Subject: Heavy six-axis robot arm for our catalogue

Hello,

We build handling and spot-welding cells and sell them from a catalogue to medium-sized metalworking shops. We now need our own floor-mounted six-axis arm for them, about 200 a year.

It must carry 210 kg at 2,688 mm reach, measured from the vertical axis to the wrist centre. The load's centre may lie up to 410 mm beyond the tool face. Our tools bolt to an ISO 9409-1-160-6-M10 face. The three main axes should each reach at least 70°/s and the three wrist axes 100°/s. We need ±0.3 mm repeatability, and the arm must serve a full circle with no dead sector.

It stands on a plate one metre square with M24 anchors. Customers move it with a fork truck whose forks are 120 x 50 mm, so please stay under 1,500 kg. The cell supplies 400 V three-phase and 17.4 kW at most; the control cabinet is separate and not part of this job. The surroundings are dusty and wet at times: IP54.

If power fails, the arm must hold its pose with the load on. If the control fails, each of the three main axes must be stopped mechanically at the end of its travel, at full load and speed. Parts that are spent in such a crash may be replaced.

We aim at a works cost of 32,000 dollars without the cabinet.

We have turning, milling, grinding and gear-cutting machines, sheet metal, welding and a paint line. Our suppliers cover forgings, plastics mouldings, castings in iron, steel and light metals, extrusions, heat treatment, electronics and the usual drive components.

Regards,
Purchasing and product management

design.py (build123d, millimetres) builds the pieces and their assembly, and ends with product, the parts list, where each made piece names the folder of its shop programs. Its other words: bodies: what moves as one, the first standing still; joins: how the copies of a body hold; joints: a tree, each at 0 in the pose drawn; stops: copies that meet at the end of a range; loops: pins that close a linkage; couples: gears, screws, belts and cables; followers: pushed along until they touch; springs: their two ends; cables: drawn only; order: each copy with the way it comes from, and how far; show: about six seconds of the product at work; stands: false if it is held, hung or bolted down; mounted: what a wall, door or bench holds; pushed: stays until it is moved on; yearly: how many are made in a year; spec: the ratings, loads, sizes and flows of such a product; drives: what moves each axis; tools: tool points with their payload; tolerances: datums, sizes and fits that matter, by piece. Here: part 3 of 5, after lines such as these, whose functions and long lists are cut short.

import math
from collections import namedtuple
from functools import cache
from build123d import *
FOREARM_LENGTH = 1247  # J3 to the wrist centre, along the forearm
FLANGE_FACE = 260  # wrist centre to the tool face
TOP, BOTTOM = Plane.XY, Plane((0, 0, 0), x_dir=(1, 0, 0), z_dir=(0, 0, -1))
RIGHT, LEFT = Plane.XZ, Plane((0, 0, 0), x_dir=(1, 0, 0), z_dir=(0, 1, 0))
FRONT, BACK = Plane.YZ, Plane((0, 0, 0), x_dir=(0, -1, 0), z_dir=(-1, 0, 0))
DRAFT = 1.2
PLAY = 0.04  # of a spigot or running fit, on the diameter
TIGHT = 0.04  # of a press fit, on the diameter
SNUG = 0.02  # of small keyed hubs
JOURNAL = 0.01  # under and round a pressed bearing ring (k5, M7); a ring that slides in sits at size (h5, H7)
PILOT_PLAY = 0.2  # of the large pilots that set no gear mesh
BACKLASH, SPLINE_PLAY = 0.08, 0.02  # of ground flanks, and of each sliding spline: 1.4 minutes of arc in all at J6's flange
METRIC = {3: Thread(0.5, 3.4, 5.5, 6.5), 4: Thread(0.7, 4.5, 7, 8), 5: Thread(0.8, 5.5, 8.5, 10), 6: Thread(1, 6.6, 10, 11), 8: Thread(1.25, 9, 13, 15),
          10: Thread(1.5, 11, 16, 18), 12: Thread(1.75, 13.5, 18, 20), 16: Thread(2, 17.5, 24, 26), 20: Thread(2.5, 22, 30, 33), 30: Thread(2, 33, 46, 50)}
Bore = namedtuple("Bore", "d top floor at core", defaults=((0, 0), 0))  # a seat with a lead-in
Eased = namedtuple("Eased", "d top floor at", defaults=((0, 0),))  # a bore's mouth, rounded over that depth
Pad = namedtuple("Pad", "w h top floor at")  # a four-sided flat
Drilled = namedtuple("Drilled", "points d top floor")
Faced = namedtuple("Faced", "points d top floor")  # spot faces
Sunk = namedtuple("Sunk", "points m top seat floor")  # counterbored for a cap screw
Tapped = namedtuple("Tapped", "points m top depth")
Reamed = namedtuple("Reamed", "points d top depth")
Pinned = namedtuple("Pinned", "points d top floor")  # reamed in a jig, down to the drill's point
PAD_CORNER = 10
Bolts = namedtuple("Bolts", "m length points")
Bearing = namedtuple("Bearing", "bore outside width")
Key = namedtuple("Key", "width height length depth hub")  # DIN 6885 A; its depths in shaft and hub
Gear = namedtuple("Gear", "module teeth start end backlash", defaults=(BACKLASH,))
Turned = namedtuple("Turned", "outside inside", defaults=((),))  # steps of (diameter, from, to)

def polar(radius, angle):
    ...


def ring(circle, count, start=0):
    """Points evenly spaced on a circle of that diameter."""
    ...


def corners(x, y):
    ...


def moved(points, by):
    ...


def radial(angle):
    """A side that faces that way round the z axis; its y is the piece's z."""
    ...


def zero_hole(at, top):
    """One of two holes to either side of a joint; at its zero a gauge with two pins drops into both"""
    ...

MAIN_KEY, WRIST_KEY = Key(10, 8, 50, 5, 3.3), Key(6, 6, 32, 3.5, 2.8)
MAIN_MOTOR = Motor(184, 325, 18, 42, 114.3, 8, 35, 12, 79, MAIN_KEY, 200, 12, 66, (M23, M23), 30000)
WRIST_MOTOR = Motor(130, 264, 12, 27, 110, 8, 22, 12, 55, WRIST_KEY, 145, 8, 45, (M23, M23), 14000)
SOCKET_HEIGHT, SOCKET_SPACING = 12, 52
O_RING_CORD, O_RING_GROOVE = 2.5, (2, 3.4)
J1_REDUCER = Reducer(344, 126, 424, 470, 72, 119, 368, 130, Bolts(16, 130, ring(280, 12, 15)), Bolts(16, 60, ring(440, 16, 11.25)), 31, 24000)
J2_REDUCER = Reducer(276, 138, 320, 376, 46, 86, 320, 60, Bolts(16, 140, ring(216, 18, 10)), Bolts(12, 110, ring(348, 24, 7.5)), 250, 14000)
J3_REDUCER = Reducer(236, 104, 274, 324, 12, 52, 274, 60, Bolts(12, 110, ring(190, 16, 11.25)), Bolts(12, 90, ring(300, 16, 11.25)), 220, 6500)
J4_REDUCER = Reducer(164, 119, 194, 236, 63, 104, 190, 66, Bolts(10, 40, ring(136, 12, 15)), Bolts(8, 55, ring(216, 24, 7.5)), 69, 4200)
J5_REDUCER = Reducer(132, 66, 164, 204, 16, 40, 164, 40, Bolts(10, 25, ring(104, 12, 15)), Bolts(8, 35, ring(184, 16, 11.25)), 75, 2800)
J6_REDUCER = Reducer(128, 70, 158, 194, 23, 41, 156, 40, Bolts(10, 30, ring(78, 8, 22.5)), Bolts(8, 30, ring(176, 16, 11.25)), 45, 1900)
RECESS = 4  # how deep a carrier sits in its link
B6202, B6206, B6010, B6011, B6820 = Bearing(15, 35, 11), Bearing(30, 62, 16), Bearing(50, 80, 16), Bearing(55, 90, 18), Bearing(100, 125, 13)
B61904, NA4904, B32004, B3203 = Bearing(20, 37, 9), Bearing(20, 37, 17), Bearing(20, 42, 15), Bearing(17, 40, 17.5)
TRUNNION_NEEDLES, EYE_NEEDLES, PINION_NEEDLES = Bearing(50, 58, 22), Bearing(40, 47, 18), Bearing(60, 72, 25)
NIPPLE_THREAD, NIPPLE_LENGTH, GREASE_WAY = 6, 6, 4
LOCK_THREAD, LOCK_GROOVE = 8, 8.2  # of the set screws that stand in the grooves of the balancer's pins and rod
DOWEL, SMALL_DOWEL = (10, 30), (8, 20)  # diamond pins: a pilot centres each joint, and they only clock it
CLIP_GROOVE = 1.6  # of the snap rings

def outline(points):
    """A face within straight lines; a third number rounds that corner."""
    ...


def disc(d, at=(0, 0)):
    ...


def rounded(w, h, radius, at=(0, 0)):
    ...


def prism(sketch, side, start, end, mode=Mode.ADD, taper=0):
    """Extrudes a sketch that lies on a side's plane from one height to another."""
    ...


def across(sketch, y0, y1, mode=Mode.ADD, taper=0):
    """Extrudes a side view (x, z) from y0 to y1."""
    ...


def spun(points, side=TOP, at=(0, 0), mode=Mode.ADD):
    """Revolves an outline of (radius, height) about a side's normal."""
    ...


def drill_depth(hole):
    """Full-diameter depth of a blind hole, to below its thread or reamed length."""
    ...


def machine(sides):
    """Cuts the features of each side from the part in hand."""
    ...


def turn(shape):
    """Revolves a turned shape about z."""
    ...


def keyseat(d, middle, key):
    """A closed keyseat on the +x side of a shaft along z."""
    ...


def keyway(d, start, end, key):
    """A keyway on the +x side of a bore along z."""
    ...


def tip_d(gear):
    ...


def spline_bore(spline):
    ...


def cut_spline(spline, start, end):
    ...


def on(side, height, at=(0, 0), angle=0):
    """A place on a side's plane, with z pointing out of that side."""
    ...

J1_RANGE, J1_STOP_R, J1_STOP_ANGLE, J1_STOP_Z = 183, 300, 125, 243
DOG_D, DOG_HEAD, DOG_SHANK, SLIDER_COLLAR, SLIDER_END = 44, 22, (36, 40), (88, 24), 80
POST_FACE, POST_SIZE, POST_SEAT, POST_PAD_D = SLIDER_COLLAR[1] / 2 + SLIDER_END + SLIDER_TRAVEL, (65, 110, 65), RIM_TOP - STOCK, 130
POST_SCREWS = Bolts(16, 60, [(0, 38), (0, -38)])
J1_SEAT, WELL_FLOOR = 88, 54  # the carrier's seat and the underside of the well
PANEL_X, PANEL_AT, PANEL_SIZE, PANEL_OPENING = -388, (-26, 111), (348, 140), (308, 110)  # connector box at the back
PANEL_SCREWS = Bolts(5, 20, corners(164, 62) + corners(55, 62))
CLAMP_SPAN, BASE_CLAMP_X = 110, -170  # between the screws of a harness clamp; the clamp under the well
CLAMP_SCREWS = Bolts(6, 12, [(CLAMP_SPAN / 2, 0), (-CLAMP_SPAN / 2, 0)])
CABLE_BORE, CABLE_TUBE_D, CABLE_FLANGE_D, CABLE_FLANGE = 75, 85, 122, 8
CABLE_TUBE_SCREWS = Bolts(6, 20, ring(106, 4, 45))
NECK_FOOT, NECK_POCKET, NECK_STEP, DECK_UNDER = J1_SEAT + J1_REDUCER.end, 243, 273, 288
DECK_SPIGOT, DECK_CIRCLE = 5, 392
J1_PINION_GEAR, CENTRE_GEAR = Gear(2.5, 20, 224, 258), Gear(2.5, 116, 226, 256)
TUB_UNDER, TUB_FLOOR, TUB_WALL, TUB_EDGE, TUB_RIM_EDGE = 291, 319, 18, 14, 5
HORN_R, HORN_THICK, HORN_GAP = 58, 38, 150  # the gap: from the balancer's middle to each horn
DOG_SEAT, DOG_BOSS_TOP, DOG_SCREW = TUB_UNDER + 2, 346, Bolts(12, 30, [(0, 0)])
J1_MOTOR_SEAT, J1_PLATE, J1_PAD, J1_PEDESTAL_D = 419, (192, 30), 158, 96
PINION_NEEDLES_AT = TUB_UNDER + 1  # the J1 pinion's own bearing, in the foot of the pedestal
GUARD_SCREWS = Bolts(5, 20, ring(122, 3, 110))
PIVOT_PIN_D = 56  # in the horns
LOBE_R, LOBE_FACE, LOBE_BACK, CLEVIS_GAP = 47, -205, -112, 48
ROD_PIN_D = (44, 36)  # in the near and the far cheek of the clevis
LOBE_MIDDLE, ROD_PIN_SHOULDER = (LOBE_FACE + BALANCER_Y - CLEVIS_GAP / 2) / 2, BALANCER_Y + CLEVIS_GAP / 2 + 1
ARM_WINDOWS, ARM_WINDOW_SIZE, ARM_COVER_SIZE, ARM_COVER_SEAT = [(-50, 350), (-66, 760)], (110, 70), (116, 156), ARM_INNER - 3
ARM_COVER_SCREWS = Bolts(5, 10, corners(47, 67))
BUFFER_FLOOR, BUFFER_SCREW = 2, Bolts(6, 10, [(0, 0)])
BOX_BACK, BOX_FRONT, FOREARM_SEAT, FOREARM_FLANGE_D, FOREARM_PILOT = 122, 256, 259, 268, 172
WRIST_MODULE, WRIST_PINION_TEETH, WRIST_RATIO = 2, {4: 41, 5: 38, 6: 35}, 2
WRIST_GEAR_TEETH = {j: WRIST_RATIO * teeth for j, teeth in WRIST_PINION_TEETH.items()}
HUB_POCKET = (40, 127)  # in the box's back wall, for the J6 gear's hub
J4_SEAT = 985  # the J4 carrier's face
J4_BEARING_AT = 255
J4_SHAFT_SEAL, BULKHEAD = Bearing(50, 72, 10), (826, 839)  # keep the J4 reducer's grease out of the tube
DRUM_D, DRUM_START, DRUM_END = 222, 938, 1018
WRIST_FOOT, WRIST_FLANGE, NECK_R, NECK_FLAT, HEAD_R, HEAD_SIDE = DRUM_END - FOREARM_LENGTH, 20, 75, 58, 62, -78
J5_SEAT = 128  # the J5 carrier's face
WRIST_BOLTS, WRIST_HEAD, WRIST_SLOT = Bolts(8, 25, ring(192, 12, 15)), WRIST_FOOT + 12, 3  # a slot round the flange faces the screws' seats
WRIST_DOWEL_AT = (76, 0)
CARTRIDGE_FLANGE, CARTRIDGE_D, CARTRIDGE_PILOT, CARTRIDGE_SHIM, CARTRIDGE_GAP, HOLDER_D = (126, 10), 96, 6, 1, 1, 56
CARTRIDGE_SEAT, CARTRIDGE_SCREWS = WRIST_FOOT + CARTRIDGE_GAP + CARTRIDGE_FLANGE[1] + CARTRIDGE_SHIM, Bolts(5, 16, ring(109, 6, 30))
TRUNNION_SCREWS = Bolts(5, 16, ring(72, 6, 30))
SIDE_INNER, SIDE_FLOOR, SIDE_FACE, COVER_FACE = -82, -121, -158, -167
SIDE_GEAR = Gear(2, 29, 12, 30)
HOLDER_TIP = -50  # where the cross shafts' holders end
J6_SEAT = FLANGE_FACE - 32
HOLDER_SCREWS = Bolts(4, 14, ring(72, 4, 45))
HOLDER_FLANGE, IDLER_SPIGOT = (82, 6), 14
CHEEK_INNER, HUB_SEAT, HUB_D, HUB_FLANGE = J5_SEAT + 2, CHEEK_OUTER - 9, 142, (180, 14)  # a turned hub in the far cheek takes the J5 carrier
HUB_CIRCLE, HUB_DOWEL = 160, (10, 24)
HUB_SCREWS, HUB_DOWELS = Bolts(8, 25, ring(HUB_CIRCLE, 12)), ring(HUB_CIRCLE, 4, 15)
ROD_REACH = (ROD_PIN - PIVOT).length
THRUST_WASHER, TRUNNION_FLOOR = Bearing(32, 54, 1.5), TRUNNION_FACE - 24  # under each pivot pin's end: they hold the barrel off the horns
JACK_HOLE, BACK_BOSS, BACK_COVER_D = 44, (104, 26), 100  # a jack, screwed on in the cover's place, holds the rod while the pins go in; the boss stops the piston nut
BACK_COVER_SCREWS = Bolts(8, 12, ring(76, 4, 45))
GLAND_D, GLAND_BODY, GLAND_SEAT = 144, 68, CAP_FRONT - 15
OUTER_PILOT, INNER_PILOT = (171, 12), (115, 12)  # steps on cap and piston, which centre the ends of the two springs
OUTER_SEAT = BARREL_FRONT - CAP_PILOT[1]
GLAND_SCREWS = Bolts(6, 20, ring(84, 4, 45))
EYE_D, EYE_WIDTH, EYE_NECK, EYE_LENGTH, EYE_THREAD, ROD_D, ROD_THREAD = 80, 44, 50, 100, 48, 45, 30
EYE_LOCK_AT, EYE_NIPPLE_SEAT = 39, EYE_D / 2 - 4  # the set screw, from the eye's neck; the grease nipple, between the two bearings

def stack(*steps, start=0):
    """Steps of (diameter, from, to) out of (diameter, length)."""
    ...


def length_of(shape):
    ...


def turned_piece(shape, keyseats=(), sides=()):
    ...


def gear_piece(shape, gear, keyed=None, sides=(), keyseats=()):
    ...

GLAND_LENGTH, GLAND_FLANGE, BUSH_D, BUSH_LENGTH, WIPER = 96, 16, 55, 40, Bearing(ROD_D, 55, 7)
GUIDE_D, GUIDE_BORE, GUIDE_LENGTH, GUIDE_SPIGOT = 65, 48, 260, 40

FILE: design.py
GLAND = Turned(stack((GLAND_BODY, GLAND_LENGTH - GLAND_FLANGE), (GLAND_D, GLAND_FLANGE)),
               stack((BUSH_D, GUIDE_SPIGOT + BUSH_LENGTH), (GUIDE_BORE, GLAND_LENGTH - GUIDE_SPIGOT - BUSH_LENGTH - WIPER.width), (WIPER.outside, WIPER.width)))
GLAND_HEAD, GLAND_AT = GLAND_LENGTH - 7, GLAND_SEAT + GLAND_FLANGE - GLAND_LENGTH
# The tube shuts the front bush in, and a set screw stands in its groove; a snap ring holds the rear bush
GUIDE_LOCK, GUIDE_GROOVE, GUIDE_TIP, GUIDE_CLIP, GUIDE_MOUTH = (5, 8), (52, 5.2), 8, Bearing(52.6, 57.2, 1.5), 3
GUIDE_LOCK_AT = GUIDE_SPIGOT - GUIDE_TIP - GUIDE_GROOVE[1] / 2
GUIDE_TUBE = Turned(stack((GUIDE_D, GUIDE_LENGTH - GUIDE_SPIGOT), (BUSH_D + TIGHT, GUIDE_SPIGOT - GUIDE_TIP - GUIDE_GROOVE[1]), GUIDE_GROOVE, (BUSH_D + TIGHT, GUIDE_TIP)),
                    stack((BUSH_D, GUIDE_MOUTH), (GUIDE_CLIP.outside, CLIP_GROOVE), (BUSH_D, BUSH_LENGTH), (GUIDE_BORE, GUIDE_LENGTH - BUSH_LENGTH - CLIP_GROOVE - GUIDE_MOUTH)))
GUIDE_AT = GLAND_AT + GUIDE_SPIGOT - GUIDE_LENGTH
BUSHES_AT = GLAND_AT + GUIDE_SPIGOT, GUIDE_AT + GUIDE_MOUTH + CLIP_GROOVE
# Grease goes from the nipple in the gland's face, by a plugged cross hole, into the gap behind the wiper, and on through the bushes' grooves and the tube
GLAND_NIPPLE_AT, GLAND_WAY, GLAND_WAY_AT, GLAND_PLUG = (-57, 0), 4.2, GLAND_LENGTH - 10.5, (5, 5)
GLAND_SIDES = [(TOP, [Sunk(GLAND_SCREWS.points, 6, GLAND_LENGTH, GLAND_HEAD, GLAND_LENGTH - GLAND_FLANGE - 1)])]
GLAND_JIG = [(TOP, [Tapped([GLAND_NIPPLE_AT], NIPPLE_THREAD, GLAND_LENGTH, NIPPLE_LENGTH + 2)]),
             (BACK, [Tapped([(0, GLAND_WAY_AT)], GLAND_PLUG[0], GLAND_D / 2, GLAND_PLUG[1] + 3), Drilled([(0, GLAND_WAY_AT)], GLAND_WAY, GLAND_D / 2, GUIDE_BORE / 2 - 1),
                     Tapped([(0, GUIDE_LOCK_AT)], GUIDE_LOCK[0], GLAND_BODY / 2, GUIDE_LOCK[1] + 1)])]
ROD_BUSH = Turned(stack((BUSH_D + TIGHT, BUSH_LENGTH)), stack((ROD_D + 3 * PLAY, BUSH_LENGTH)))
BUSH_GROOVE = (ROD_D, 0, BUSH_LENGTH, Key(4, 0, BUSH_LENGTH, 0, 1.5))
PISTON_PLATE, PISTON_BOSS, NUT_HEIGHT, ROD_BODY, ROD_NECK = 20, OUTER_PILOT[1] + INNER_PILOT[1], 30, 572, 5
PISTON = Turned(stack((228, PISTON_PLATE), OUTER_PILOT, INNER_PILOT), stack((ROD_THREAD + 0.2, PISTON_PLATE + PISTON_BOSS)))
ROD_SHANK = PISTON_PLATE + PISTON_BOSS + NUT_HEIGHT + 5
ROD_FRONT, ROD_GROOVE_D = EYE_LOCK_AT - LOCK_GROOVE / 2, 18  # the eye is tightened against the flats; its set screw, in the groove, lets it neither turn nor leave
ROD = Turned(stack((ROD_THREAD, ROD_SHANK), (ROD_D, ROD_BODY), (26.5, ROD_NECK), (ROD_THREAD, ROD_FRONT - ROD_NECK), (ROD_GROOVE_D, LOCK_GROOVE), (26, 4)))
ROD_SHOULDER, ROD_FLATS = ROD_SHANK + ROD_BODY, (41, 20)  # across and long
ROD_THREADS = [(ROD_THREAD, 0, NUT_HEIGHT + 12), (ROD_THREAD, ROD_SHOULDER + ROD_FRONT, ROD_SHOULDER + ROD_NECK)]
ROD_SIDES = [(Plane((0, 0, 0), x_dir=(0, 0, 1), z_dir=(0, way, 0)), [Pad(2 * ROD_FLATS[1], ROD_D, ROD_D / 2, ROD_FLATS[0] / 2, (ROD_SHOULDER, 0))]) for way in (1, -1)]
ROD_AT = ROD_REACH - EYE_LENGTH - ROD_BODY - ROD_SHANK
PISTON_AT = ROD_AT + ROD_SHANK - PISTON_PLATE - PISTON_BOSS
SPRING_FITTED = round(OUTER_SEAT - PISTON_AT - PISTON_PLATE, 2)
Spring = namedtuple("Spring", "wire outer coils free fitted")
OUTER_SPRING, INNER_SPRING = Spring(25, 224, 8.5, 670, SPRING_FITTED), Spring(16, 150, 13, 646, SPRING_FITTED - 2 * OUTER_PILOT[1])  # 78 N/mm and 10 to 26 kN together
# The pins slide in by hand, and a set screw stands in the groove of each. Grease goes from a nipple in the puller's hole, round the pin's end, to the needles
PIVOT_LAND, PIVOT_RACE = (HORN_THICK - LOCK_GROOVE) / 2, HORN_GAP - TRUNNION_FLOOR - THRUST_WASHER.width - 0.2
TRUNNION_PIN = Turned(stack((TRUNNION_NEEDLES.bore - JOURNAL, PIVOT_RACE), (PIVOT_PIN_D - PLAY, PIVOT_LAND), (PIVOT_PIN_D - 6, LOCK_GROOVE), (PIVOT_PIN_D - PLAY, PIVOT_LAND)))
PIN_LENGTH, PULLER_DEPTH = length_of(TRUNNION_PIN), 16
PIN_NIPPLE_SEAT = PIN_LENGTH - drill_depth(Tapped([], 16, 0, PULLER_DEPTH)) - 5
TRUNNION_PIN_SIDES = [(TOP, [Tapped([(0, 0)], 16, PIN_LENGTH, PULLER_DEPTH), Faced([(0, 0)], 12, PIN_LENGTH - PULLER_DEPTH, PIN_NIPPLE_SEAT),
                             Tapped([(0, 0)], NIPPLE_THREAD, PIN_NIPPLE_SEAT, NIPPLE_LENGTH + 2)])]
TRUNNION_PIN_JIG = [(BOTTOM, [Drilled([(0, 0)], GREASE_WAY, 0, NIPPLE_LENGTH + 2 - PIN_NIPPLE_SEAT)])]
ROD_PIN_LAND = LOBE_MIDDLE - LOBE_FACE - LOCK_GROOVE / 2
ROD_PIN_SHAPE = Turned(stack((ROD_PIN_D[1] - PLAY, LOBE_BACK - ROD_PIN_SHOULDER), (EYE_NEEDLES.bore - JOURNAL, CLEVIS_GAP + 1),
                             (ROD_PIN_D[0] - PLAY, ROD_PIN_LAND), (ROD_PIN_D[0] - 6, LOCK_GROOVE), (ROD_PIN_D[0] - PLAY, ROD_PIN_LAND)))
PIVOT_LOCK, ROD_PIN_LOCK, EYE_LOCK = 30, 25, 16  # lengths of the set screws


def make_gland():
    return turned_piece(GLAND, sides=GLAND_SIDES + GLAND_JIG)


def make_guide_tube():
    return turned_piece(GUIDE_TUBE)


def make_rod_bush():
    with BuildPart() as bush:
        turn(ROD_BUSH)
        keyway(*BUSH_GROOVE)
    return bush.part


def make_piston():
    return turned_piece(PISTON)


def make_balancer_rod():
    return turned_piece(ROD, sides=ROD_SIDES)


def make_trunnion_pin():
    return turned_piece(TRUNNION_PIN, sides=TRUNNION_PIN_SIDES + TRUNNION_PIN_JIG)


def make_rod_pin():
    return turned_piece(ROD_PIN_SHAPE)


def make_spring(spring):
    with BuildPart() as coil:
        prism(disc(spring.outer) - disc(spring.outer - 2 * spring.wire), TOP, 0, spring.fitted)
    return coil.part


# ---------------------------------------------------------------- stops
# In a crash a mild steel tube folds up, and is renewed. At full speed with payload and rotor J1 brings 7 kJ, and either end of its slider takes 137 kN over 55 mm.
STOP_BAR_D, STOP_BAR_SEAT, SLIDER_WALL, SLIDER_PLAY = 35, 45, 3.8, 0.2
SLIDER_D, SLIDER_LENGTH = STOP_BAR_D + 2 * SLIDER_WALL, 2 * SLIDER_END + SLIDER_COLLAR[1]
STOP_SLIDER = Turned(stack((SLIDER_D, SLIDER_END), SLIDER_COLLAR, (SLIDER_D, SLIDER_END)), stack((STOP_BAR_D + SLIDER_PLAY, SLIDER_LENGTH)))
STOP_BAR = Turned(stack((STOP_BAR_D, 2 * (POST_FACE + STOP_BAR_SEAT))))
STOP_DOG = Turned(stack((DOG_D, DOG_HEAD), DOG_SHANK))
DOG_SIDES = [(TOP, [Tapped([(0, 0)], DOG_SCREW.m, length_of(STOP_DOG), 2 * DOG_SCREW.m)])]
POST_HEAD = 38
POST_SIDES = [(BACK, [Bore(STOP_BAR_D + SLIDER_PLAY, POST_SIZE[0] / 2, POST_SIZE[0] / 2 - STOP_BAR_SEAT - 0.5, (0, J1_STOP_Z - POST_SEAT))]),
              (TOP, [Sunk(POST_SCREWS.points, POST_SCREWS.m, POST_SIZE[2], POST_HEAD, -1)])]


def make_stop_slider():
    return turned_piece(STOP_SLIDER)


def make_stop_bar():
    return turned_piece(STOP_BAR)


def make_stop_dog():
    return turned_piece(STOP_DOG, sides=DOG_SIDES)


def post_blank():
    with BuildPart() as block:
        Box(*POST_SIZE, align=(Align.CENTER, Align.CENTER, Align.MIN))
    return block.part


def make_stop_post():
    with BuildPart() as post:
        add(post_blank())
        machine(POST_SIDES)
    return post.part


def buffer_cup(size):
    return Drilled([(0, 0)], size.d - 2 * size.wall, size.height, BUFFER_FLOOR)


def buffer_shape(size):
    return Turned(stack((size.d, size.height)), stack((METRIC[BUFFER_SCREW.m].clear, size.height - 2), (buffer_cup(size).d, 2)))


def make_buffer(size):
    return turned_piece(buffer_shape(size), sides=[(TOP, [buffer_cup(size)])])


# ---------------------------------------------------------------- J1 drive
J1_INPUT_TOP, J1_INPUT_PILOT = CENTRE_GEAR.start, (100, 4)
J1_BEARING_FLOAT = 0.5  # the reducer sets the centre gear's height, so its bearing stands clear of the bore's floor
J1_BEARING_AT = DECK_UNDER - DECK_SPIGOT - J1_BEARING_FLOAT
CENTRE_WIDTH = CENTRE_GEAR.end - CENTRE_GEAR.start
CENTRE_LENGTH = J1_BEARING_AT + B6820.width - CENTRE_GEAR.start
CENTRE_BLANK = Turned(stack((tip_d(CENTRE_GEAR), CENTRE_WIDTH), (110, CENTRE_LENGTH - CENTRE_WIDTH - B6820.width), (B6820.bore + JOURNAL, B6820.width)),
                      stack((J1_INPUT_PILOT[0] + PLAY, J1_INPUT_PILOT[1] + 1), (CABLE_TUBE_D + 4, CENTRE_LENGTH - J1_INPUT_PILOT[1] - 1)))
CENTRE_TEETH = CENTRE_GEAR._replace(start=0, end=CENTRE_WIDTH)
CENTRE_BOLTS = Bolts(8, 40, ring(138, 6))
CENTRE_SIDES = [(TOP, [Drilled(CENTRE_BOLTS.points, METRIC[8].clear, CENTRE_WIDTH, -1)])]
J1_PINION_TEETH = J1_PINION_GEAR._replace(start=0, end=J1_PINION_GEAR.end - J1_PINION_GEAR.start)
J1_PINION_LENGTH = J1_MOTOR_SEAT - MAIN_MOTOR.shoulder - J1_PINION_GEAR.start
J1_SOCKET, J1_DRAW_BOLT = 69, Bolts(12, 130, [(0, 0)])
J1_JOURNAL_AT, J1_JOURNAL = PINION_NEEDLES_AT - 2 - J1_PINION_GEAR.start, PINION_NEEDLES.width + 6  # the needles run on it, and take the tooth force off the motor's shaft
J1_PINION = Turned(stack((tip_d(J1_PINION_GEAR), J1_PINION_TEETH.end), (42, J1_JOURNAL_AT - J1_PINION_TEETH.end), (PINION_NEEDLES.bore - JOURNAL, J1_JOURNAL), (54, J1_PINION_LENGTH - J1_JOURNAL_AT - J1_JOURNAL)),
                   stack((METRIC[12].sink, 14), (METRIC[12].clear, J1_PINION_LENGTH - 14 - 10 - J1_SOCKET), (44, 10), (MAIN_MOTOR.shaft + PLAY, J1_SOCKET)))
J1_PINION_KEYWAY = (MAIN_MOTOR.shaft, J1_PINION_LENGTH - J1_SOCKET - 1, J1_PINION_LENGTH, MAIN_KEY)

CABLE_TUBE = Turned(stack((CABLE_FLANGE_D - PILOT_PLAY, CABLE_FLANGE), (CABLE_TUBE_D, TUB_FLOOR + 2 - J1_SEAT)), stack((CABLE_BORE, TUB_FLOOR + 2 - J1_SEAT + CABLE_FLANGE)))
CABLE_TUBE_SIDES = [(BOTTOM, [Drilled(CABLE_TUBE_SCREWS.points, METRIC[6].clear, 0, -CABLE_FLANGE - 1)])]
GUARD_THICK, GUARD_ROUND = 10, 6  # it covers the tube's edge, and turns with the cables that bend over it
CABLE_GUARD = Turned(stack((136, GUARD_THICK)), stack((CABLE_TUBE_D + 2, 3), (CABLE_BORE - 1, GUARD_THICK - 3)))
GUARD_SIDES = [(TOP, [Eased(CABLE_BORE - 1, GUARD_THICK, GUARD_THICK - GUARD_ROUND), Drilled(GUARD_SCREWS.points, METRIC[5].clear, GUARD_THICK, -1)])]


def make_centre_gear():
    return gear_piece(CENTRE_BLANK, CENTRE_TEETH, sides=CENTRE_SIDES)


def make_turning_pinion():
    return gear_piece(J1_PINION, J1_PINION_TEETH, J1_PINION_KEYWAY)


def make_cable_tube():
    return turned_piece(CABLE_TUBE, sides=CABLE_TUBE_SIDES)


def make_cable_guard():
    return turned_piece(CABLE_GUARD, sides=GUARD_SIDES)


# ---------------------------------------------------------------- wrist drives in the elbow and forearm
# At peak the J4, J5 and J6 shafts carry 51, 48 and 45 N m. The gears at their rear ends are pressed on, which alone holds three times that,
# and keyed; the front ends slide into splined hubs. The mitre and side gears' keys bear 86 MPa at most.
SHAFT_D = {4: B6010.bore, 5: B6206.bore, 6: B6202.bore}  # at the rear ends of the three nested shafts
SHAFT_KEYS = {4: Key(14, 6, 28, 4, 2.1), 5: Key(8, 5, 20, 3.1, 2), 6: Key(5, 5, 32, 3, 2.3)}  # on the tubes the low form, DIN 6885-3
GEAR_AT, GEAR_WIDTH = {6: 144, 5: 167, 4: 206}, 20  # along the forearm
# The J4 and J5 gears each carry the bearing of the next shaft in, between a shoulder and a snap ring
NESTED, NESTED_AT, GEAR_HUB = {4: B6206, 5: B6202}, {4: GEAR_AT[4], 5: GEAR_AT[5] + 5}, {4: 76, 5: 48, 6: 28}
J4_GEAR_NOSE = (60, 3)  # it bears on the inner ring of the forearm's bearing, clear of the outer ring and its washers
GEAR_CLIPS = {4: Bearing(59.6, 64.2, 1.5), 5: Bearing(32.4, 37, 1.5)}
HUB_START = GEAR_AT | {4: NESTED_AT[4] - 6, 6: HUB_POCKET[1] + 4}
HUB_END = {6: NESTED_AT[5], 5: NESTED_AT[4], 4: J4_BEARING_AT}
GEAR_LENGTH = {j: HUB_END[j] - HUB_START[j] for j in GEAR_AT}
WRIST_GEARS = {j: Gear(WRIST_MODULE, WRIST_GEAR_TEETH[j], at - HUB_START[j], at - HUB_START[j] + GEAR_WIDTH) for j, at in GEAR_AT.items()}


def gear_outside(axis):
    gear, hub, nose = WRIST_GEARS[axis], GEAR_HUB[axis], [J4_GEAR_NOSE] * (axis == 4)
    return stack(*[(hub, gear.start)] * (gear.start > 0), (tip_d(gear), GEAR_WIDTH), (hub, GEAR_LENGTH[axis] - gear.end - sum(step[1] for step in nose)), *nose)


def gear_bore(axis):
    if axis not in NESTED:
        return stack((SHAFT_D[axis] - SNUG, GEAR_LENGTH[axis]))
    seat, width, mouth = NESTED[axis].outside - JOURNAL, NESTED[axis].width, NESTED_AT[axis] - HUB_START[axis]
    return stack((seat, mouth - CLIP_GROOVE), (GEAR_CLIPS[axis].outside, CLIP_GROOVE), (seat, width), (SHAFT_D[axis] - TIGHT, GEAR_LENGTH[axis] - mouth - width))


GEAR_BLANKS = {j: Turned(gear_outside(j), gear_bore(j)) for j in WRIST_GEARS}
GEAR_KEYWAYS = {j: (SHAFT_D[j], 0, GEAR_LENGTH[j], SHAFT_KEYS[j]) for j in SHAFT_D}
PINION_AT, PINION_BORE_LENGTH = BOX_BACK + WRIST_MOTOR.shoulder, WRIST_MOTOR.tip - WRIST_MOTOR.shoulder + 1
PINION_TEETH = {j: Gear(WRIST_MODULE, WRIST_PINION_TEETH[j], at - 1 - PINION_AT, at + GEAR_WIDTH + 1 - PINION_AT) for j, at in GEAR_AT.items()}
PINION_HUB, PINION_SINK, END_WASHER = 44, 32, Bearing(9, 28, 3)
PINION_BLANKS = {j: Turned(stack((PINION_HUB, g.start), (tip_d(g), g.end - g.start), *([(PINION_HUB, PINION_BORE_LENGTH - g.end)] if g.end < PINION_BORE_LENGTH else [])),
                           stack((WRIST_MOTOR.shaft + PLAY, PINION_BORE_LENGTH), *([(PINION_SINK, g.end - PINION_BORE_LENGTH)] if g.end > PINION_BORE_LENGTH else [])))
                 for j, g in PINION_TEETH.items()}
PINION_KEYWAY = (WRIST_MOTOR.shaft, 0, PINION_BORE_LENGTH, WRIST_KEY)
PINION_SCREW = Bolts(8, 20, [(0, 0)])

# Shims are picked at assembly, and drawn at their nominal thickness: one behind each of these gears sets its mesh, one on each cross shaft the play of its bearings
SMALL_SHIM, WHEEL_SHIM = Bearing(20, 28, 0.5), Bearing(30, 42, 0.5)
Mitre = namedtuple("Mitre", "module teeth face hub front back shim")  # front and back: from the apex to the front of its bore and to the shoulder behind it
TILT_MITRE, SMALL_MITRE = Mitre(3, 30, 16, 66, 36, 66, 0), Mitre(2.5, 20, 11, 32, 19, -HOLDER_TIP, SMALL_SHIM.width)
TILT_WHEEL = TILT_MITRE._replace(back=60, shim=WHEEL_SHIM.width)
Nose = namedtuple("Nose", "mitre d key washer screw")  # a shaft's end in a mitre gear, which an end washer draws onto the shoulder
MITRE_KEY, NOSE_SHORT = Key(6, 6, 28, 3.5, 2.8), 0.6
SMALL_NOSE = Nose(SMALL_MITRE, 20, MITRE_KEY, Bearing(6.6, 25, 2.5), Bolts(6, 16, [(0, 0)]))
WHEEL_NOSE = Nose(TILT_WHEEL, 30, Key(8, 7, 20, 4, 3.3), Bearing(9, 36, 3), Bolts(8, 20, [(0, 0)]))


def nose_length(nose):
    return nose.mitre.back - nose.mitre.front - NOSE_SHORT


def nose_keyseat(nose, end, way=1):
    """The keyseat behind a shaft's end; way: -1 at the end where its z starts."""
    return nose.d, end - way * nose_length(nose) / 2, nose.key


def nose_hole(nose, end, way=1):
    return TOP if way > 0 else BOTTOM, [Tapped([(0, 0)], nose.screw.m, way * end, nose.screw.length)]


# The splines: module, teeth, length, and the neck behind them where the hob runs out
Splined = namedtuple("Splined", "module teeth length neck")
SPLINES = {4: Splined(1, 47, 24, 12), 5: Splined(1, 30, 36, 12), 6: Splined(0.8, 20, 18, 10)}
TILT_STUB_AT, COUPLING_AT = 1016, 1064
SHAFT_AT = {4: NESTED_AT[4] + B6206.width + 2, 5: NESTED_AT[5] + B6202.width, 6: HUB_START[6]}
SHAFT_END = {4: 912, 5: TILT_STUB_AT + 2 + SPLINES[5].length, 6: COUPLING_AT + SPLINES[6].length}
SHAFT_SHOULDER = {4: J4_BEARING_AT + B6010.width, 5: NESTED_AT[4] + B6206.width, 6: NESTED_AT[5] + B6202.width}
SHAFT_STOCK = {4: (55, 39), 5: (35, 21), 6: (18, 0)}  # outside and bore of the drawn tube or bar
SEAL_TRACK = 60  # of the J4 shaft: hardened and ground, for the lip seal and as the pilot in the reducer's input
SHAFT_BUSH = Bearing(SHAFT_STOCK[6][0] + 2 * PLAY, 22, 18)  # in the J5 shaft's end: it holds the J6 shaft on centre


def spline_at(spline, start):
    return Gear(spline.module, spline.teeth, start, start + spline.length, SPLINE_PLAY)


def spline_steps(spline):
    """Neck and blank, as (diameter, length)."""
    return [(round(spline.module * (spline.teeth - 2.75), 1), spline.neck), (round(tip_d(spline), 1), spline.length)]


def shaft_shape(axis):
    (d, bore), length, journal = SHAFT_STOCK[axis], SHAFT_END[axis] - SHAFT_AT[axis], SHAFT_SHOULDER[axis] - SHAFT_AT[axis]
    front = [(J4_SHAFT_SEAL.bore - PLAY, SEAL_TRACK)] * (axis == 4) + spline_steps(SPLINES[axis])
    inside = {4: stack((bore, length)), 5: stack((bore, length - SHAFT_BUSH.width), (SHAFT_BUSH.outside - SNUG, SHAFT_BUSH.width)), 6: ()}[axis]
    return Turned(stack((SHAFT_D[axis] + JOURNAL, journal), (d, length - journal - sum(step[1] for step in front)), *front), inside)


SHAFTS = {j: shaft_shape(j) for j in SHAFT_D}
SHAFT_SPLINES = {j: spline_at(spline, length_of(SHAFTS[j]) - spline.length) for j, spline in SPLINES.items()}
SHAFT_KEYSEATS = {j: [(SHAFT_D[j], (HUB_END[j] - SHAFT_AT[j]) / 2, SHAFT_KEYS[j])] for j in SHAFT_D}

# The tilt stub runs in the cartridge; in it the flange stub runs on a ball bearing, which takes the thrust, and on needles right behind its mitre gear.
STUB_BEARINGS_AT = (1090, FOREARM_LENGTH - TILT_MITRE.back - B6010.width)
INNER_BEARINGS_AT = (1120, FOREARM_LENGTH - SMALL_MITRE.back - NA4904.width)
INNER_CLIP = Bearing(34.4, 39, 1.5)
NOSE_CLIP, OUTER_CLIP, WIDE_GROOVE = Bearing(47, 56, 2), Bearing(52, 60, 2), 2.15
STUB_SOCKET, STUB_TIP = SPLINES[5].length + 4, 3
STUB_GROOVES_AT = FOREARM_LENGTH - TILT_MITRE.front, FOREARM_LENGTH - SMALL_MITRE.back  # outside, inside
TILT_STUB = Turned(stack((58, STUB_BEARINGS_AT[0] - TILT_STUB_AT), (B6010.bore + JOURNAL, STUB_GROOVES_AT[0] - STUB_BEARINGS_AT[0]), (NOSE_CLIP.bore, WIDE_GROOVE), (B6010.bore + JOURNAL, STUB_TIP)),
                   stack((spline_bore(SPLINES[5]), INNER_BEARINGS_AT[0] - TILT_STUB_AT), (NA4904.outside - JOURNAL, STUB_GROOVES_AT[1] - INNER_BEARINGS_AT[0]),
                         (INNER_CLIP.outside, CLIP_GROOVE), (NA4904.outside - JOURNAL, STUB_GROOVES_AT[0] + WIDE_GROOVE + STUB_TIP - STUB_GROOVES_AT[1] - CLIP_GROOVE)))
TILT_STUB_KEYSEATS = [(B6010.bore, FOREARM_LENGTH - (TILT_MITRE.front + TILT_MITRE.back) / 2 - TILT_STUB_AT, SHAFT_KEYS[4])]
TILT_STUB_SPLINE, STUB_RELIEF = (SHAFT_SPLINES[5], 0, STUB_SOCKET), Drilled([(0, 0)], 33, length_of(TILT_STUB), STUB_SOCKET)
COUPLING_PILOT, STUB_SPAN = 9, INNER_BEARINGS_AT[1] - INNER_BEARINGS_AT[0] - B61904.width
FLANGE_STUB_AT = INNER_BEARINGS_AT[0] - COUPLING_PILOT - SPLINES[6].neck - SPLINES[6].length
FLANGE_STUB = Turned(stack(*spline_steps(SPLINES[6])[::-1], (B61904.bore + JOURNAL, COUPLING_PILOT + B61904.width), (24, STUB_SPAN), (SMALL_NOSE.d + JOURNAL, NA4904.width + nose_length(SMALL_NOSE))))
FLANGE_STUB_SPLINE, FLANGE_STUB_KEYSEATS = spline_at(SPLINES[6], 0), [nose_keyseat(SMALL_NOSE, length_of(FLANGE_STUB))]
FLANGE_STUB_SIDES = [nose_hole(SMALL_NOSE, length_of(FLANGE_STUB))]
STUB_SPACER = Turned(stack((NA4904.outside - 0.2, STUB_SPAN)), stack((STUB_RELIEF.d, STUB_SPAN)))
COUPLING_LENGTH = INNER_BEARINGS_AT[0] - COUPLING_AT
COUPLING = Turned(stack((27, COUPLING_LENGTH)), stack((spline_bore(SPLINES[6]), COUPLING_LENGTH - COUPLING_PILOT - 1), (B61904.bore - SNUG, COUPLING_PILOT + 1)))
COUPLING_SPLINE = (SHAFT_SPLINES[6], 0, COUPLING.inside[0][2])
CARTRIDGE_AT = DRUM_END + CARTRIDGE_GAP - CARTRIDGE_PILOT
CARTRIDGE_LENGTH = STUB_BEARINGS_AT[1] + B6010.width - CARTRIDGE_AT
CARTRIDGE = Turned(stack((CARTRIDGE_D, CARTRIDGE_PILOT), CARTRIDGE_FLANGE, (CARTRIDGE_D, 42), (92, CARTRIDGE_LENGTH - 42 - CARTRIDGE_PILOT - CARTRIDGE_FLANGE[1])),
                   stack((82, STUB_BEARINGS_AT[0] - CARTRIDGE_AT), (B6010.outside - JOURNAL, B6010.width), (73, STUB_BEARINGS_AT[1] - STUB_BEARINGS_AT[0] - B6010.width), (B6010.outside - JOURNAL, B6010.width)))
CARTRIDGE_HEAD = CARTRIDGE_PILOT + 5.5
CARTRIDGE_SIDES = [(BOTTOM, [Sunk(CARTRIDGE_SCREWS.points, 5, -CARTRIDGE_PILOT, -CARTRIDGE_HEAD, -CARTRIDGE_PILOT - CARTRIDGE_FLANGE[1] - 1)])]
DRUM_LENGTH, DRUM_WEB = DRUM_END - DRUM_START, J4_SEAT - DRUM_START
DRUM = Turned(stack((DRUM_D, DRUM_LENGTH)), stack((J4_REDUCER.body + 6, DRUM_WEB - RECESS), (J4_REDUCER.hub + PLAY, RECESS), (70, DRUM_END - J4_SEAT - CARTRIDGE_PILOT), (CARTRIDGE_D + PLAY, CARTRIDGE_PILOT)))
DRUM_HEAD = DRUM_WEB + 21
DRUM_SIDES = [(TOP, [Sunk(J4_REDUCER.hub_bolts.points, 10, DRUM_LENGTH, DRUM_HEAD, DRUM_WEB - 1), Tapped(WRIST_BOLTS.points, 8, DRUM_LENGTH, 18),
                     Reamed([WRIST_DOWEL_AT], SMALL_DOWEL[0], DRUM_LENGTH, SMALL_DOWEL[1] / 2)])]
DRUM_STUD_ANGLE, DRUM_STUD_AT, POINTER_THICK = 175, 22, 3  # the stud that holds J4's pointer
STUD_LENGTH, STUD_DEPTH = 11, 13
DRUM_JIG = [(radial(DRUM_STUD_ANGLE), [Tapped([(0, DRUM_STUD_AT)], 6, DRUM_D / 2, STUD_DEPTH)]), (FRONT, [zero_hole((0, DRUM_LENGTH - 26), DRUM_D / 2)])]


def make_shaft_gear(axis):
    return gear_piece(GEAR_BLANKS[axis], WRIST_GEARS[axis], GEAR_KEYWAYS[axis])


def make_motor_pinion(axis):
    return gear_piece(PINION_BLANKS[axis], PINION_TEETH[axis], PINION_KEYWAY)


def make_drive_shaft(axis):
    return gear_piece(SHAFTS[axis], SHAFT_SPLINES[axis], keyseats=SHAFT_KEYSEATS[axis])


def make_tilt_stub():
    with BuildPart() as stub:
        add(turned_piece(TILT_STUB, TILT_STUB_KEYSEATS, [(TOP, [STUB_RELIEF])]))
        cut_spline(*TILT_STUB_SPLINE)
    return stub.part


def make_flange_stub():
    return gear_piece(FLANGE_STUB, FLANGE_STUB_SPLINE, sides=FLANGE_STUB_SIDES, keyseats=FLANGE_STUB_KEYSEATS)


def make_stub_spacer():
    return turned_piece(STUB_SPACER)


def make_shaft_coupling():
    with BuildPart() as sleeve:
        turn(COUPLING)
        cut_spline(*COUPLING_SPLINE)
    return sleeve.part


def make_pinion_cartridge():
    return turned_piece(CARTRIDGE, sides=CARTRIDGE_SIDES)


def cartridge_shim_face():
    return disc(CARTRIDGE_FLANGE[0]) - disc(CARTRIDGE_D + 1) - [disc(METRIC[5].clear, at) for at in CARTRIDGE_SCREWS.points]


def make_cartridge_shim():
    with BuildPart() as shim:
        extrude(cartridge_shim_face(), CARTRIDGE_SHIM)
    return shim.part


def make_wrist_drum():
    return turned_piece(DRUM, sides=DRUM_SIDES + DRUM_JIG)


def pointer_face():
    return rounded(16, 36, 2, (0, -10)) - disc(METRIC[6].clear)


def make_zero_pointer():
    with BuildPart() as pointer:
        extrude(pointer_face(), POINTER_THICK)
    return pointer.part


# ---------------------------------------------------------------- J6 train under the wrist cover (z from the holders' tips outward)
# Each cross shaft runs in two taper roller bearings, back to back. The end screws clamp the cones on the collar and its shim, which leaves the rollers 0 to 0.05 of play
HOLDER_LENGTH, TRUNNION_FOOT, TRUNNION_FLANGE, TILT_BEARING_AT = 68, HOLDER_TIP - HEAD_SIDE, 8, 42  # the first: over both bearings
TRUNNION_SEAL, HOLDER_FOOT = Bearing(B6011.bore, B6011.outside, 8), HOLDER_TIP - SIDE_FLOOR
CROSS_SPAN = HOLDER_LENGTH - 2 * B32004.width


def holder_bore(length):
    return stack((B32004.outside - JOURNAL, B32004.width), (36, CROSS_SPAN), (B32004.outside - JOURNAL, length - B32004.width - CROSS_SPAN))


TRUNNION = Turned(stack((HOLDER_D, TRUNNION_FOOT), (84, TRUNNION_FLANGE), (62, TILT_BEARING_AT - TRUNNION_FOOT - TRUNNION_FLANGE), (B6011.bore + JOURNAL, B6011.width), (OUTER_CLIP.bore, WIDE_GROOVE),
                        (B6011.bore + JOURNAL, HOLDER_FOOT + 2 - TILT_BEARING_AT - B6011.width - WIDE_GROOVE)), holder_bore(HOLDER_FOOT + 2))
TRUNNION_SIDES = [(TOP, [Drilled(TRUNNION_SCREWS.points, METRIC[5].clear, TRUNNION_FOOT + TRUNNION_FLANGE, TRUNNION_FOOT - 1)])]
BEVEL_HOLDER = Turned(stack((HOLDER_D, HOLDER_FOOT), HOLDER_FLANGE), holder_bore(HOLDER_FOOT + HOLDER_FLANGE[1]))
BEVEL_HOLDER_SIDES = [(TOP, [Drilled(HOLDER_SCREWS.points, METRIC[4].clear, length_of(BEVEL_HOLDER), HOLDER_FOOT - 1)])]
CROSS_SHAFT = Turned(stack((B32004.bore + JOURNAL, nose_length(SMALL_NOSE) + B32004.width), (25, CROSS_SPAN - SMALL_SHIM.width),
                           (B32004.bore + JOURNAL, SMALL_SHIM.width + B32004.width + SIDE_GEAR.end - NOSE_SHORT)))
CROSS_KEYSEATS = [nose_keyseat(SMALL_NOSE, 0, -1), (B32004.bore, length_of(CROSS_SHAFT) - (SIDE_GEAR.end - NOSE_SHORT) / 2, MITRE_KEY)]
CROSS_SIDES = [nose_hole(SMALL_NOSE, 0, -1), nose_hole(SMALL_NOSE, length_of(CROSS_SHAFT))]
SIDE_WIDTH = SIDE_GEAR.end - SIDE_GEAR.start
SIDE_BLANK = Turned(stack((SMALL_MITRE.hub, SIDE_GEAR.start), (tip_d(SIDE_GEAR), SIDE_WIDTH)), stack((B32004.bore - JOURNAL, SIDE_GEAR.end)))
SIDE_KEYWAY = (B32004.bore, 0, SIDE_GEAR.end, MITRE_KEY)
IDLER_TEETH, IDLER_START = SIDE_GEAR._replace(start=0, end=SIDE_WIDTH + 2), HOLDER_LENGTH + SIDE_GEAR.start - 1
IDLER_SHOULDER, IDLER_HUB, IDLER_CLIP = (35, 2), (50, 3), Bearing(37.4, 42, 1.5)  # the idler holds its bearing between a shoulder and a snap ring
IDLER_SEAT, IDLER_MOUTH = B3203.outside - JOURNAL, IDLER_TEETH.end + IDLER_HUB[1] - IDLER_SHOULDER[1] - B3203.width
IDLER_BLANK = Turned(stack((tip_d(SIDE_GEAR), IDLER_TEETH.end), IDLER_HUB),
                     stack(IDLER_SHOULDER, (IDLER_SEAT, B3203.width), (IDLER_CLIP.outside, CLIP_GROOVE), (IDLER_SEAT, IDLER_MOUTH - CLIP_GROOVE)))
IDLER_STUD_STEPS = stack((IDLER_SPIGOT - PLAY / 2, 5), (24, IDLER_START + IDLER_SHOULDER[1] - HOLDER_FOOT), (B3203.bore, B3203.width - NOSE_SHORT))
IDLER_STUD = Turned(IDLER_STUD_STEPS, stack((METRIC[8].clear, IDLER_STUD_STEPS[-1][2])))
IDLER_WASHER, IDLER_SCREW = Bearing(8.4, 24, 3), Bolts(8, 50, [(0, 0)])
HUB_AT = J5_SEAT - RECESS
HUB_LENGTH = HUB_SEAT + HUB_FLANGE[1] - HUB_AT
CHEEK_HUB = Turned(stack((HUB_D, HUB_SEAT - HUB_AT), HUB_FLANGE), stack((J5_REDUCER.hub + PLAY, RECESS), (70, HUB_LENGTH - RECESS)))
HUB_HEAD = RECESS + 11  # of the screws into the carrier
HUB_SIDES = [(TOP, [Sunk(J5_REDUCER.hub_bolts.points, 10, HUB_LENGTH, HUB_HEAD, RECESS - 1), Drilled(HUB_SCREWS.points, METRIC[8].clear, HUB_LENGTH, HUB_SEAT - HUB_AT - 1),
                    Reamed(HUB_DOWELS, HUB_DOWEL[0], HUB_LENGTH, HUB_FLANGE[1] + 1)])]


def make_cheek_hub():
    return turned_piece(CHEEK_HUB, sides=HUB_SIDES)


def make_tilt_trunnion():
    return turned_piece(TRUNNION, sides=TRUNNION_SIDES)


def make_bevel_holder():
    return turned_piece(BEVEL_HOLDER, sides=BEVEL_HOLDER_SIDES)


def make_cross_shaft():
    return turned_piece(CROSS_SHAFT, CROSS_KEYSEATS, CROSS_SIDES)


def make_side_gear():
    return gear_piece(SIDE_BLANK, SIDE_GEAR, SIDE_KEYWAY)


def make_idler_gear():
    return gear_piece(IDLER_BLANK, IDLER_TEETH)


def make_idler_stud():
    return turned_piece(IDLER_STUD)


# ---------------------------------------------------------------- tool flange: ISO 9409-1-160-6-M10
FLANGE_D, FLANGE_CIRCLE, FLANGE_PILOT, FLANGE_THICK = 200, 160, (100, 8), FLANGE_FACE - J6_SEAT + RECESS
TOOL_FLANGE = Turned(stack((FLANGE_D, FLANGE_THICK)), stack((J6_REDUCER.hub + PLAY, RECESS), (50, FLANGE_THICK - RECESS - FLANGE_PILOT[1]), FLANGE_PILOT))
FLANGE_HEAD = RECESS + 13
FLANGE_SIDES = [(TOP, [Sunk(J6_REDUCER.hub_bolts.points, 10, FLANGE_THICK - FLANGE_PILOT[1], FLANGE_HEAD, RECESS - 1),
                       Tapped(ring(FLANGE_CIRCLE, 6), 10, FLANGE_THICK, 20), Reamed([polar(FLANGE_CIRCLE / 2, 90)], 10, FLANGE_THICK, 12)])]
FLANGE_DOWEL_AT = (0, -55)  # in the J6 carrier's face and the flange's back
FLANGE_JIG = [(BOTTOM, [Pinned([FLANGE_DOWEL_AT], SMALL_DOWEL[0], -RECESS, -RECESS - SMALL_DOWEL[1] / 2 - 1)]), (LEFT, [zero_hole((0, -12), FLANGE_D / 2)])]


def make_tool_flange():
    return turned_piece(TOOL_FLANGE, sides=FLANGE_SIDES + FLANGE_JIG)


# ---------------------------------------------------------------- sheet pieces and the battery board
PANEL_THICK, COVER_THICK, CLAMP_THICK = 6, 2, 2
GASKET_THICK, GASKET_SET = 3, 2.4  # free, and squeezed by a fifth
CONNECTOR_AT, CONNECTOR_CUTOUT, CONNECTOR_FLANGE, CONNECTOR_HEIGHT = [(78, -31), (78, 31)], (112, 34), (140, 43), 29  # 24B bulkhead housings: power, signals
CONNECTOR_LEVERS = (160, 57)  # over its two locking levers
CONNECTOR_SCREWS, CONNECTOR_DEPTH = Bolts(4, 10, corners(65, 16)), 10
BOARD_SIZE, BOARD_THICK, BOARD_AT, BOARD_HOLES, STANDOFF = (90, 70), 1.6, (-109, 0), corners(40, 30), 12
LID_AT, LID_SIZE, LID_ROOM, LID_SCREWS = (-104, 0), (114, 96, 32), (104, 74, 28), Bolts(4, 40, corners(40, 42.5))  # the cells are changed from outside, under this lid
LEAD_AT, LEAD_HOLE, LEAD_WIRE = (-58, 27), 7, 3
LID_WASHER = Bearing(4.3, 9, 0.8)
BOARD_SOCKET_AT, EARTH_AT = (18, 27), (-25, 0)
EARTH_WASHER, LUG_WASHER, LUG_THICK, LUG_REACH, LUG_BARREL = Bearing(5.3, 10, 0.6), Bearing(5.3, 10, 1), 0.8, 11, 9
CELL_ROWS, CELL_PLUS, HOLDER_PEGS = (12, -12), -22, [(2.75, 6), (49.25, -6)]  # two AA holders; pegs from the plus pin
GROMMET_HOLE, GROMMET_LIP, GROMMET_SQUEEZE = 64, 4, 0.6
POWER_CABLE, SIGNAL_CABLE, EARTH_CABLE = {1: 14, 2: 14, 3: 14, 4: 10, 5: 10, 6: 10}, 7, 4
# Where each axis's power and signal cable lie in the harness's cross-section; in the lower arm, those of J3 to J6 lie ARM_LANE further along
LANES = {1: [(22, 7), (10, 7)], 2: [(20.5, -7), (32, -3)], 3: [(-27.5, -6), (-22, 7)], 4: [(7.5, -6), (2, 7)], 5: [(-3.5, -6), (-6, 7)], 6: [(-14.5, -6), (-14, 7)]}
EARTH_LANE, ARM_LANE = (-30, 10), 11
CLAMP_WIDTH, CLAMP_INSIDE, CLAMP_HEIGHT, CLAMP_BEND, CLAMP_END = 24, 76, 28, 2, 10


def panel_face():
    with BuildSketch() as panel:
        RectangleRounded(*PANEL_SIZE, 8)
        with Locations(*PANEL_SCREWS.points):
            Circle(METRIC[5].clear / 2, mode=Mode.SUBTRACT)
    return panel.sketch


def connector_plate_face():
    with BuildSketch() as plate:
        add(panel_face())
        with Locations(*CONNECTOR_AT):
            RectangleRounded(*CONNECTOR_CUTOUT, 2, mode=Mode.SUBTRACT)
    return plate.sketch


PLATE_SIDES = [(TOP, [Tapped([p for at in CONNECTOR_AT for p in moved(CONNECTOR_SCREWS.points, at)] + moved(LID_SCREWS.points, LID_AT), 4, PANEL_THICK, PANEL_THICK + 2),
                      Drilled(moved(BOARD_HOLES, BOARD_AT), 4.2, PANEL_THICK, -1), Drilled([LEAD_AT], LEAD_HOLE, PANEL_THICK, -1), Tapped([EARTH_AT], 5, PANEL_THICK, PANEL_THICK + 2)])]


def make_connector_plate():
    with BuildPart() as plate:
        extrude(connector_plate_face(), PANEL_THICK)
        machine(PLATE_SIDES)
    return plate.part


def plate_gasket_face():
    return panel_face() - rounded(PANEL_OPENING[0] + 4, PANEL_OPENING[1] + 2, 12)


def make_plate_gasket():
    with BuildPart() as gasket:
        extrude(plate_gasket_face(), GASKET_THICK)
    return gasket.part


LID_SIDES = [(BOTTOM, [Pad(LID_SIZE[0] + 20, LID_SIZE[1] + 20, 2, 0, (0, 0)), Drilled(LID_SCREWS.points, METRIC[4].clear, 0, -LID_SIZE[2] - 1)])]


def lid_body():
    with BuildPart() as lid:
        prism(rounded(*LID_SIZE[:2], 8), TOP, -2, LID_SIZE[2], taper=DRAFT)
        fillet(lid.edges().group_by(Axis.Z)[-1], 2)
    return lid.part


def lid_casting():
    with BuildPart() as lid:
        add(lid_body())
        prism(rounded(*LID_ROOM[:2], 4), TOP, -2, LID_ROOM[2], Mode.SUBTRACT, taper=DRAFT)
    return lid.part


def make_battery_lid():
    with BuildPart() as lid:
        add(lid_casting())
        machine(LID_SIDES)
    return lid.part


def lid_gasket_face():
    return rounded(*LID_SIZE[:2], 8) - rounded(*LID_ROOM[:2], 4) - [disc(METRIC[4].clear, at) for at in LID_SCREWS.points]


def make_lid_gasket():
    with BuildPart() as gasket:
        extrude(lid_gasket_face(), GASKET_THICK)
    return gasket.part


def barrel_cover_face():
    return disc(BACK_COVER_D) - [disc(METRIC[8].clear, at) for at in BACK_COVER_SCREWS.points]


def make_barrel_cover():
    with BuildPart() as cover:
        extrude(barrel_cover_face(), COVER_THICK)
    return cover.part


def cable_cover_face():
    with BuildSketch() as cover:
        RectangleRounded(*ARM_COVER_SIZE, PAD_CORNER)
        Circle(GROMMET_HOLE / 2, mode=Mode.SUBTRACT)
        with Locations(*ARM_COVER_SCREWS.points):
            Circle(METRIC[5].clear / 2, mode=Mode.SUBTRACT)
    return cover.sketch


def make_cable_cover():
    with BuildPart() as cover:
        extrude(cable_cover_face(), COVER_THICK)
    return cover.part

def make_cable_grip():
    """A split grommet with a hole for each cable of the lower arm; the cover's hole squeezes it onto them."""
    with BuildPart() as grip:
        turn(Turned(stack((GROMMET_HOLE + 2 * GROMMET_LIP, GROMMET_LIP), (GROMMET_HOLE + GROMMET_SQUEEZE, COVER_THICK), (GROMMET_HOLE + 2 * GROMMET_LIP, GROMMET_LIP), start=-GROMMET_LIP - COVER_THICK / 2)))
        for axis in (3, 4, 5, 6):
            for d, at in zip((POWER_CABLE[axis], SIGNAL_CABLE), moved(LANES[axis], (ARM_LANE, 0))):
                prism(disc(d, at), TOP, -2 * GROMMET_LIP, 2 * GROMMET_LIP, Mode.SUBTRACT)
    return grip.part


def make_harness_clamp():
    t, r, half, end = CLAMP_THICK, CLAMP_BEND, CLAMP_INSIDE / 2, CLAMP_SPAN / 2 + CLAMP_END
    under = [(end, 0), (half, 0, r + t), (half, CLAMP_HEIGHT, r)]
    over = [(half + t, CLAMP_HEIGHT + t, r + t), (half + t, t, r), (end, t)]
    with BuildPart() as clamp:
        across(outline(under + [(-x, *rest) for x, *rest in under[::-1] + over[::-1]] + over), -CLAMP_WIDTH / 2, CLAMP_WIDTH / 2)
        with Locations(*CLAMP_SCREWS.points):
            Hole(METRIC[6].clear / 2)
    return clamp.part


def make_battery_board():
    with BuildPart() as board:
        with BuildSketch():
            Rectangle(*BOARD_SIZE)
            with Locations(*BOARD_HOLES):
                Circle(1.6, mode=Mode.SUBTRACT)
            with Locations(*[peg for y in CELL_ROWS for peg in moved(HOLDER_PEGS, (CELL_PLUS, y))]):
                Circle(1.3, mode=Mode.SUBTRACT)
        extrude(amount=BOARD_THICK)
    return board.part


# ---------------------------------------------------------------- servo motors (bought; the shaft points to +z)
def motor_stations(motor):
    """Where rotor, brake and encoder lie behind the flange."""
    return -0.12 * motor.length, -0.64 * motor.length, -0.68 * motor.length, -0.82 * motor.length, -0.86 * motor.length, -0.96 * motor.length


def socket_places(motor):
    """The power and the signal socket, with z pointing out of the motor's -y side."""
    return [on(RIGHT, motor.square / 2, (way * SOCKET_SPACING / 2, motor.socket - motor.length)) for way in (1, -1)]


@cache
def make_motor_stator(motor):
    half, journal = motor.square / 2, motor.shaft / 2 + 2.5 + PLAY / 2
    core_front, core_back, brake_front, brake_back, encoder_front, encoder_back = motor_stations(motor)
    depth, width = O_RING_GROOVE
    with BuildPart() as stator:
        with BuildSketch(Plane.XY.offset(-motor.length)):
            Rectangle(motor.square, motor.square)
            with Locations(*corners(half, half)):
                Circle(motor.notch, mode=Mode.SUBTRACT)
        extrude(amount=motor.length - motor.flange)
        with BuildSketch(Plane.XY.offset(-motor.flange)):
            RectangleRounded(motor.square, motor.square, PAD_CORNER)
            with Locations(*ring(motor.circle, 4, 45)):
                Circle(METRIC[motor.m].clear / 2, mode=Mode.SUBTRACT)
        extrude(amount=motor.flange)
        turn(Turned(stack((motor.pilot, 2), (motor.pilot - 2 * depth, width), (motor.pilot, motor.pilot_length - 2 - width))))
        for place, plug in zip(socket_places(motor), motor.plugs):
            with Locations(place):
                Cylinder(plug.thread / 2, SOCKET_HEIGHT, align=(Align.CENTER, Align.CENTER, Align.MIN))
        room = [(0, 20), (journal, 20), (journal, core_front + 0.05), (0.55 * half + 0.8, core_front + 0.05), (0.55 * half + 0.8, core_back - 0.05), (journal, core_back - 0.05), (journal, brake_front), (0.7 * half, brake_front),
                (0.7 * half, brake_back), (journal, brake_back), (journal, encoder_front), (0.45 * half, encoder_front), (0.45 * half, encoder_back), (0, encoder_back)]
        spun(room, mode=Mode.SUBTRACT)
    return stator.part


def make_motor_rotor(motor):
    core_front, core_back, *_, encoder_front, _ = motor_stations(motor)
    journal = motor.shaft + 5
    with BuildPart() as rotor:
        turn(Turned(((journal, encoder_front - 12, core_back), (0.55 * motor.square, core_back, core_front), (journal, core_front, motor.shoulder), (motor.shaft, motor.shoulder, motor.tip))))
        keyseat(motor.shaft, (motor.shoulder + motor.tip) / 2, motor.key)
        machine([(TOP, [Tapped([(0, 0)], motor.m, motor.tip, 2.75 * motor.m)])])
    return rotor.part


def make_motor_brake(motor):
    _, _, front, back, _, _ = motor_stations(motor)
    return turned_piece(Turned(((0.7 * motor.square, back, front),), ((motor.shaft + 6, back, front),)))


def make_motor_encoder(motor):
    *_, front, back = motor_stations(motor)
    with BuildPart() as encoder:
        turn(Turned(((0.45 * motor.square, back, front),)))
        prism(disc(motor.shaft + 6), TOP, front - 13, front, Mode.SUBTRACT)
    return encoder.part


@cache
def make_motor_plug(size):
    """An angled plug; its cable leaves along +y."""
    with BuildPart() as plug:
        turn(Turned(stack((size.d - 2, size.axis))))
        spun([(0, -size.d / 2), (size.d / 2, -size.d / 2, 7), (size.d / 2, size.reach, 1), (0, size.reach)], LEFT, (0, -size.axis))
        prism(disc(size.thread), TOP, 0, SOCKET_HEIGHT, Mode.SUBTRACT)
    return plug.part


# ---------------------------------------------------------------- cycloidal reducers (bought; the output face on z = 0)
CASE_START, RIB, SEAL_SECTION = 6, 5, (6, 6)  # of the reducers' insides only a locating rib and the seal's lip are drawn
CASE_STUD_ANGLE, CASE_STUD_AT = 45, 72


def rib_span(reducer):
    return 0.4 * reducer.length, 0.6 * reducer.length


def through_bolted(reducer):
    """The main reducers are bolted through the carrier and into the case; the wrist's the other way round."""
    return reducer in (J1_REDUCER, J2_REDUCER, J3_REDUCER)


def carrier_head(reducer):
    return reducer.length - reducer.hub_bolts.m - 4


def make_reducer_carrier(reducer):
    r, (low, high), bolts = reducer, rib_span(reducer), reducer.hub_bolts
    hollow = r in (J1_REDUCER, J4_REDUCER)
    with BuildPart() as carrier:
        turn(Turned(((r.hub, 0, low), (r.hub - 2 * RIB, low, high), (r.hub, high, r.length))))
        prism(disc(r.bore), TOP, 0 if hollow else 0.3 * r.length, r.length, Mode.SUBTRACT)
        prism(disc(r.bore + 6), TOP, 0.45 * r.length - 0.05, 0.55 * r.length + 0.05, Mode.SUBTRACT)
        machine([(TOP, [Sunk(bolts.points, bolts.m, r.length, carrier_head(r), -1)]) if through_bolted(r) else (BOTTOM, [Tapped(bolts.points, bolts.m, 0, 2.4 * bolts.m)])])
        if r is J6_REDUCER:
            machine([(BOTTOM, [Reamed([FLANGE_DOWEL_AT], SMALL_DOWEL[0], 0, SMALL_DOWEL[1] / 2)])])
    return carrier.part
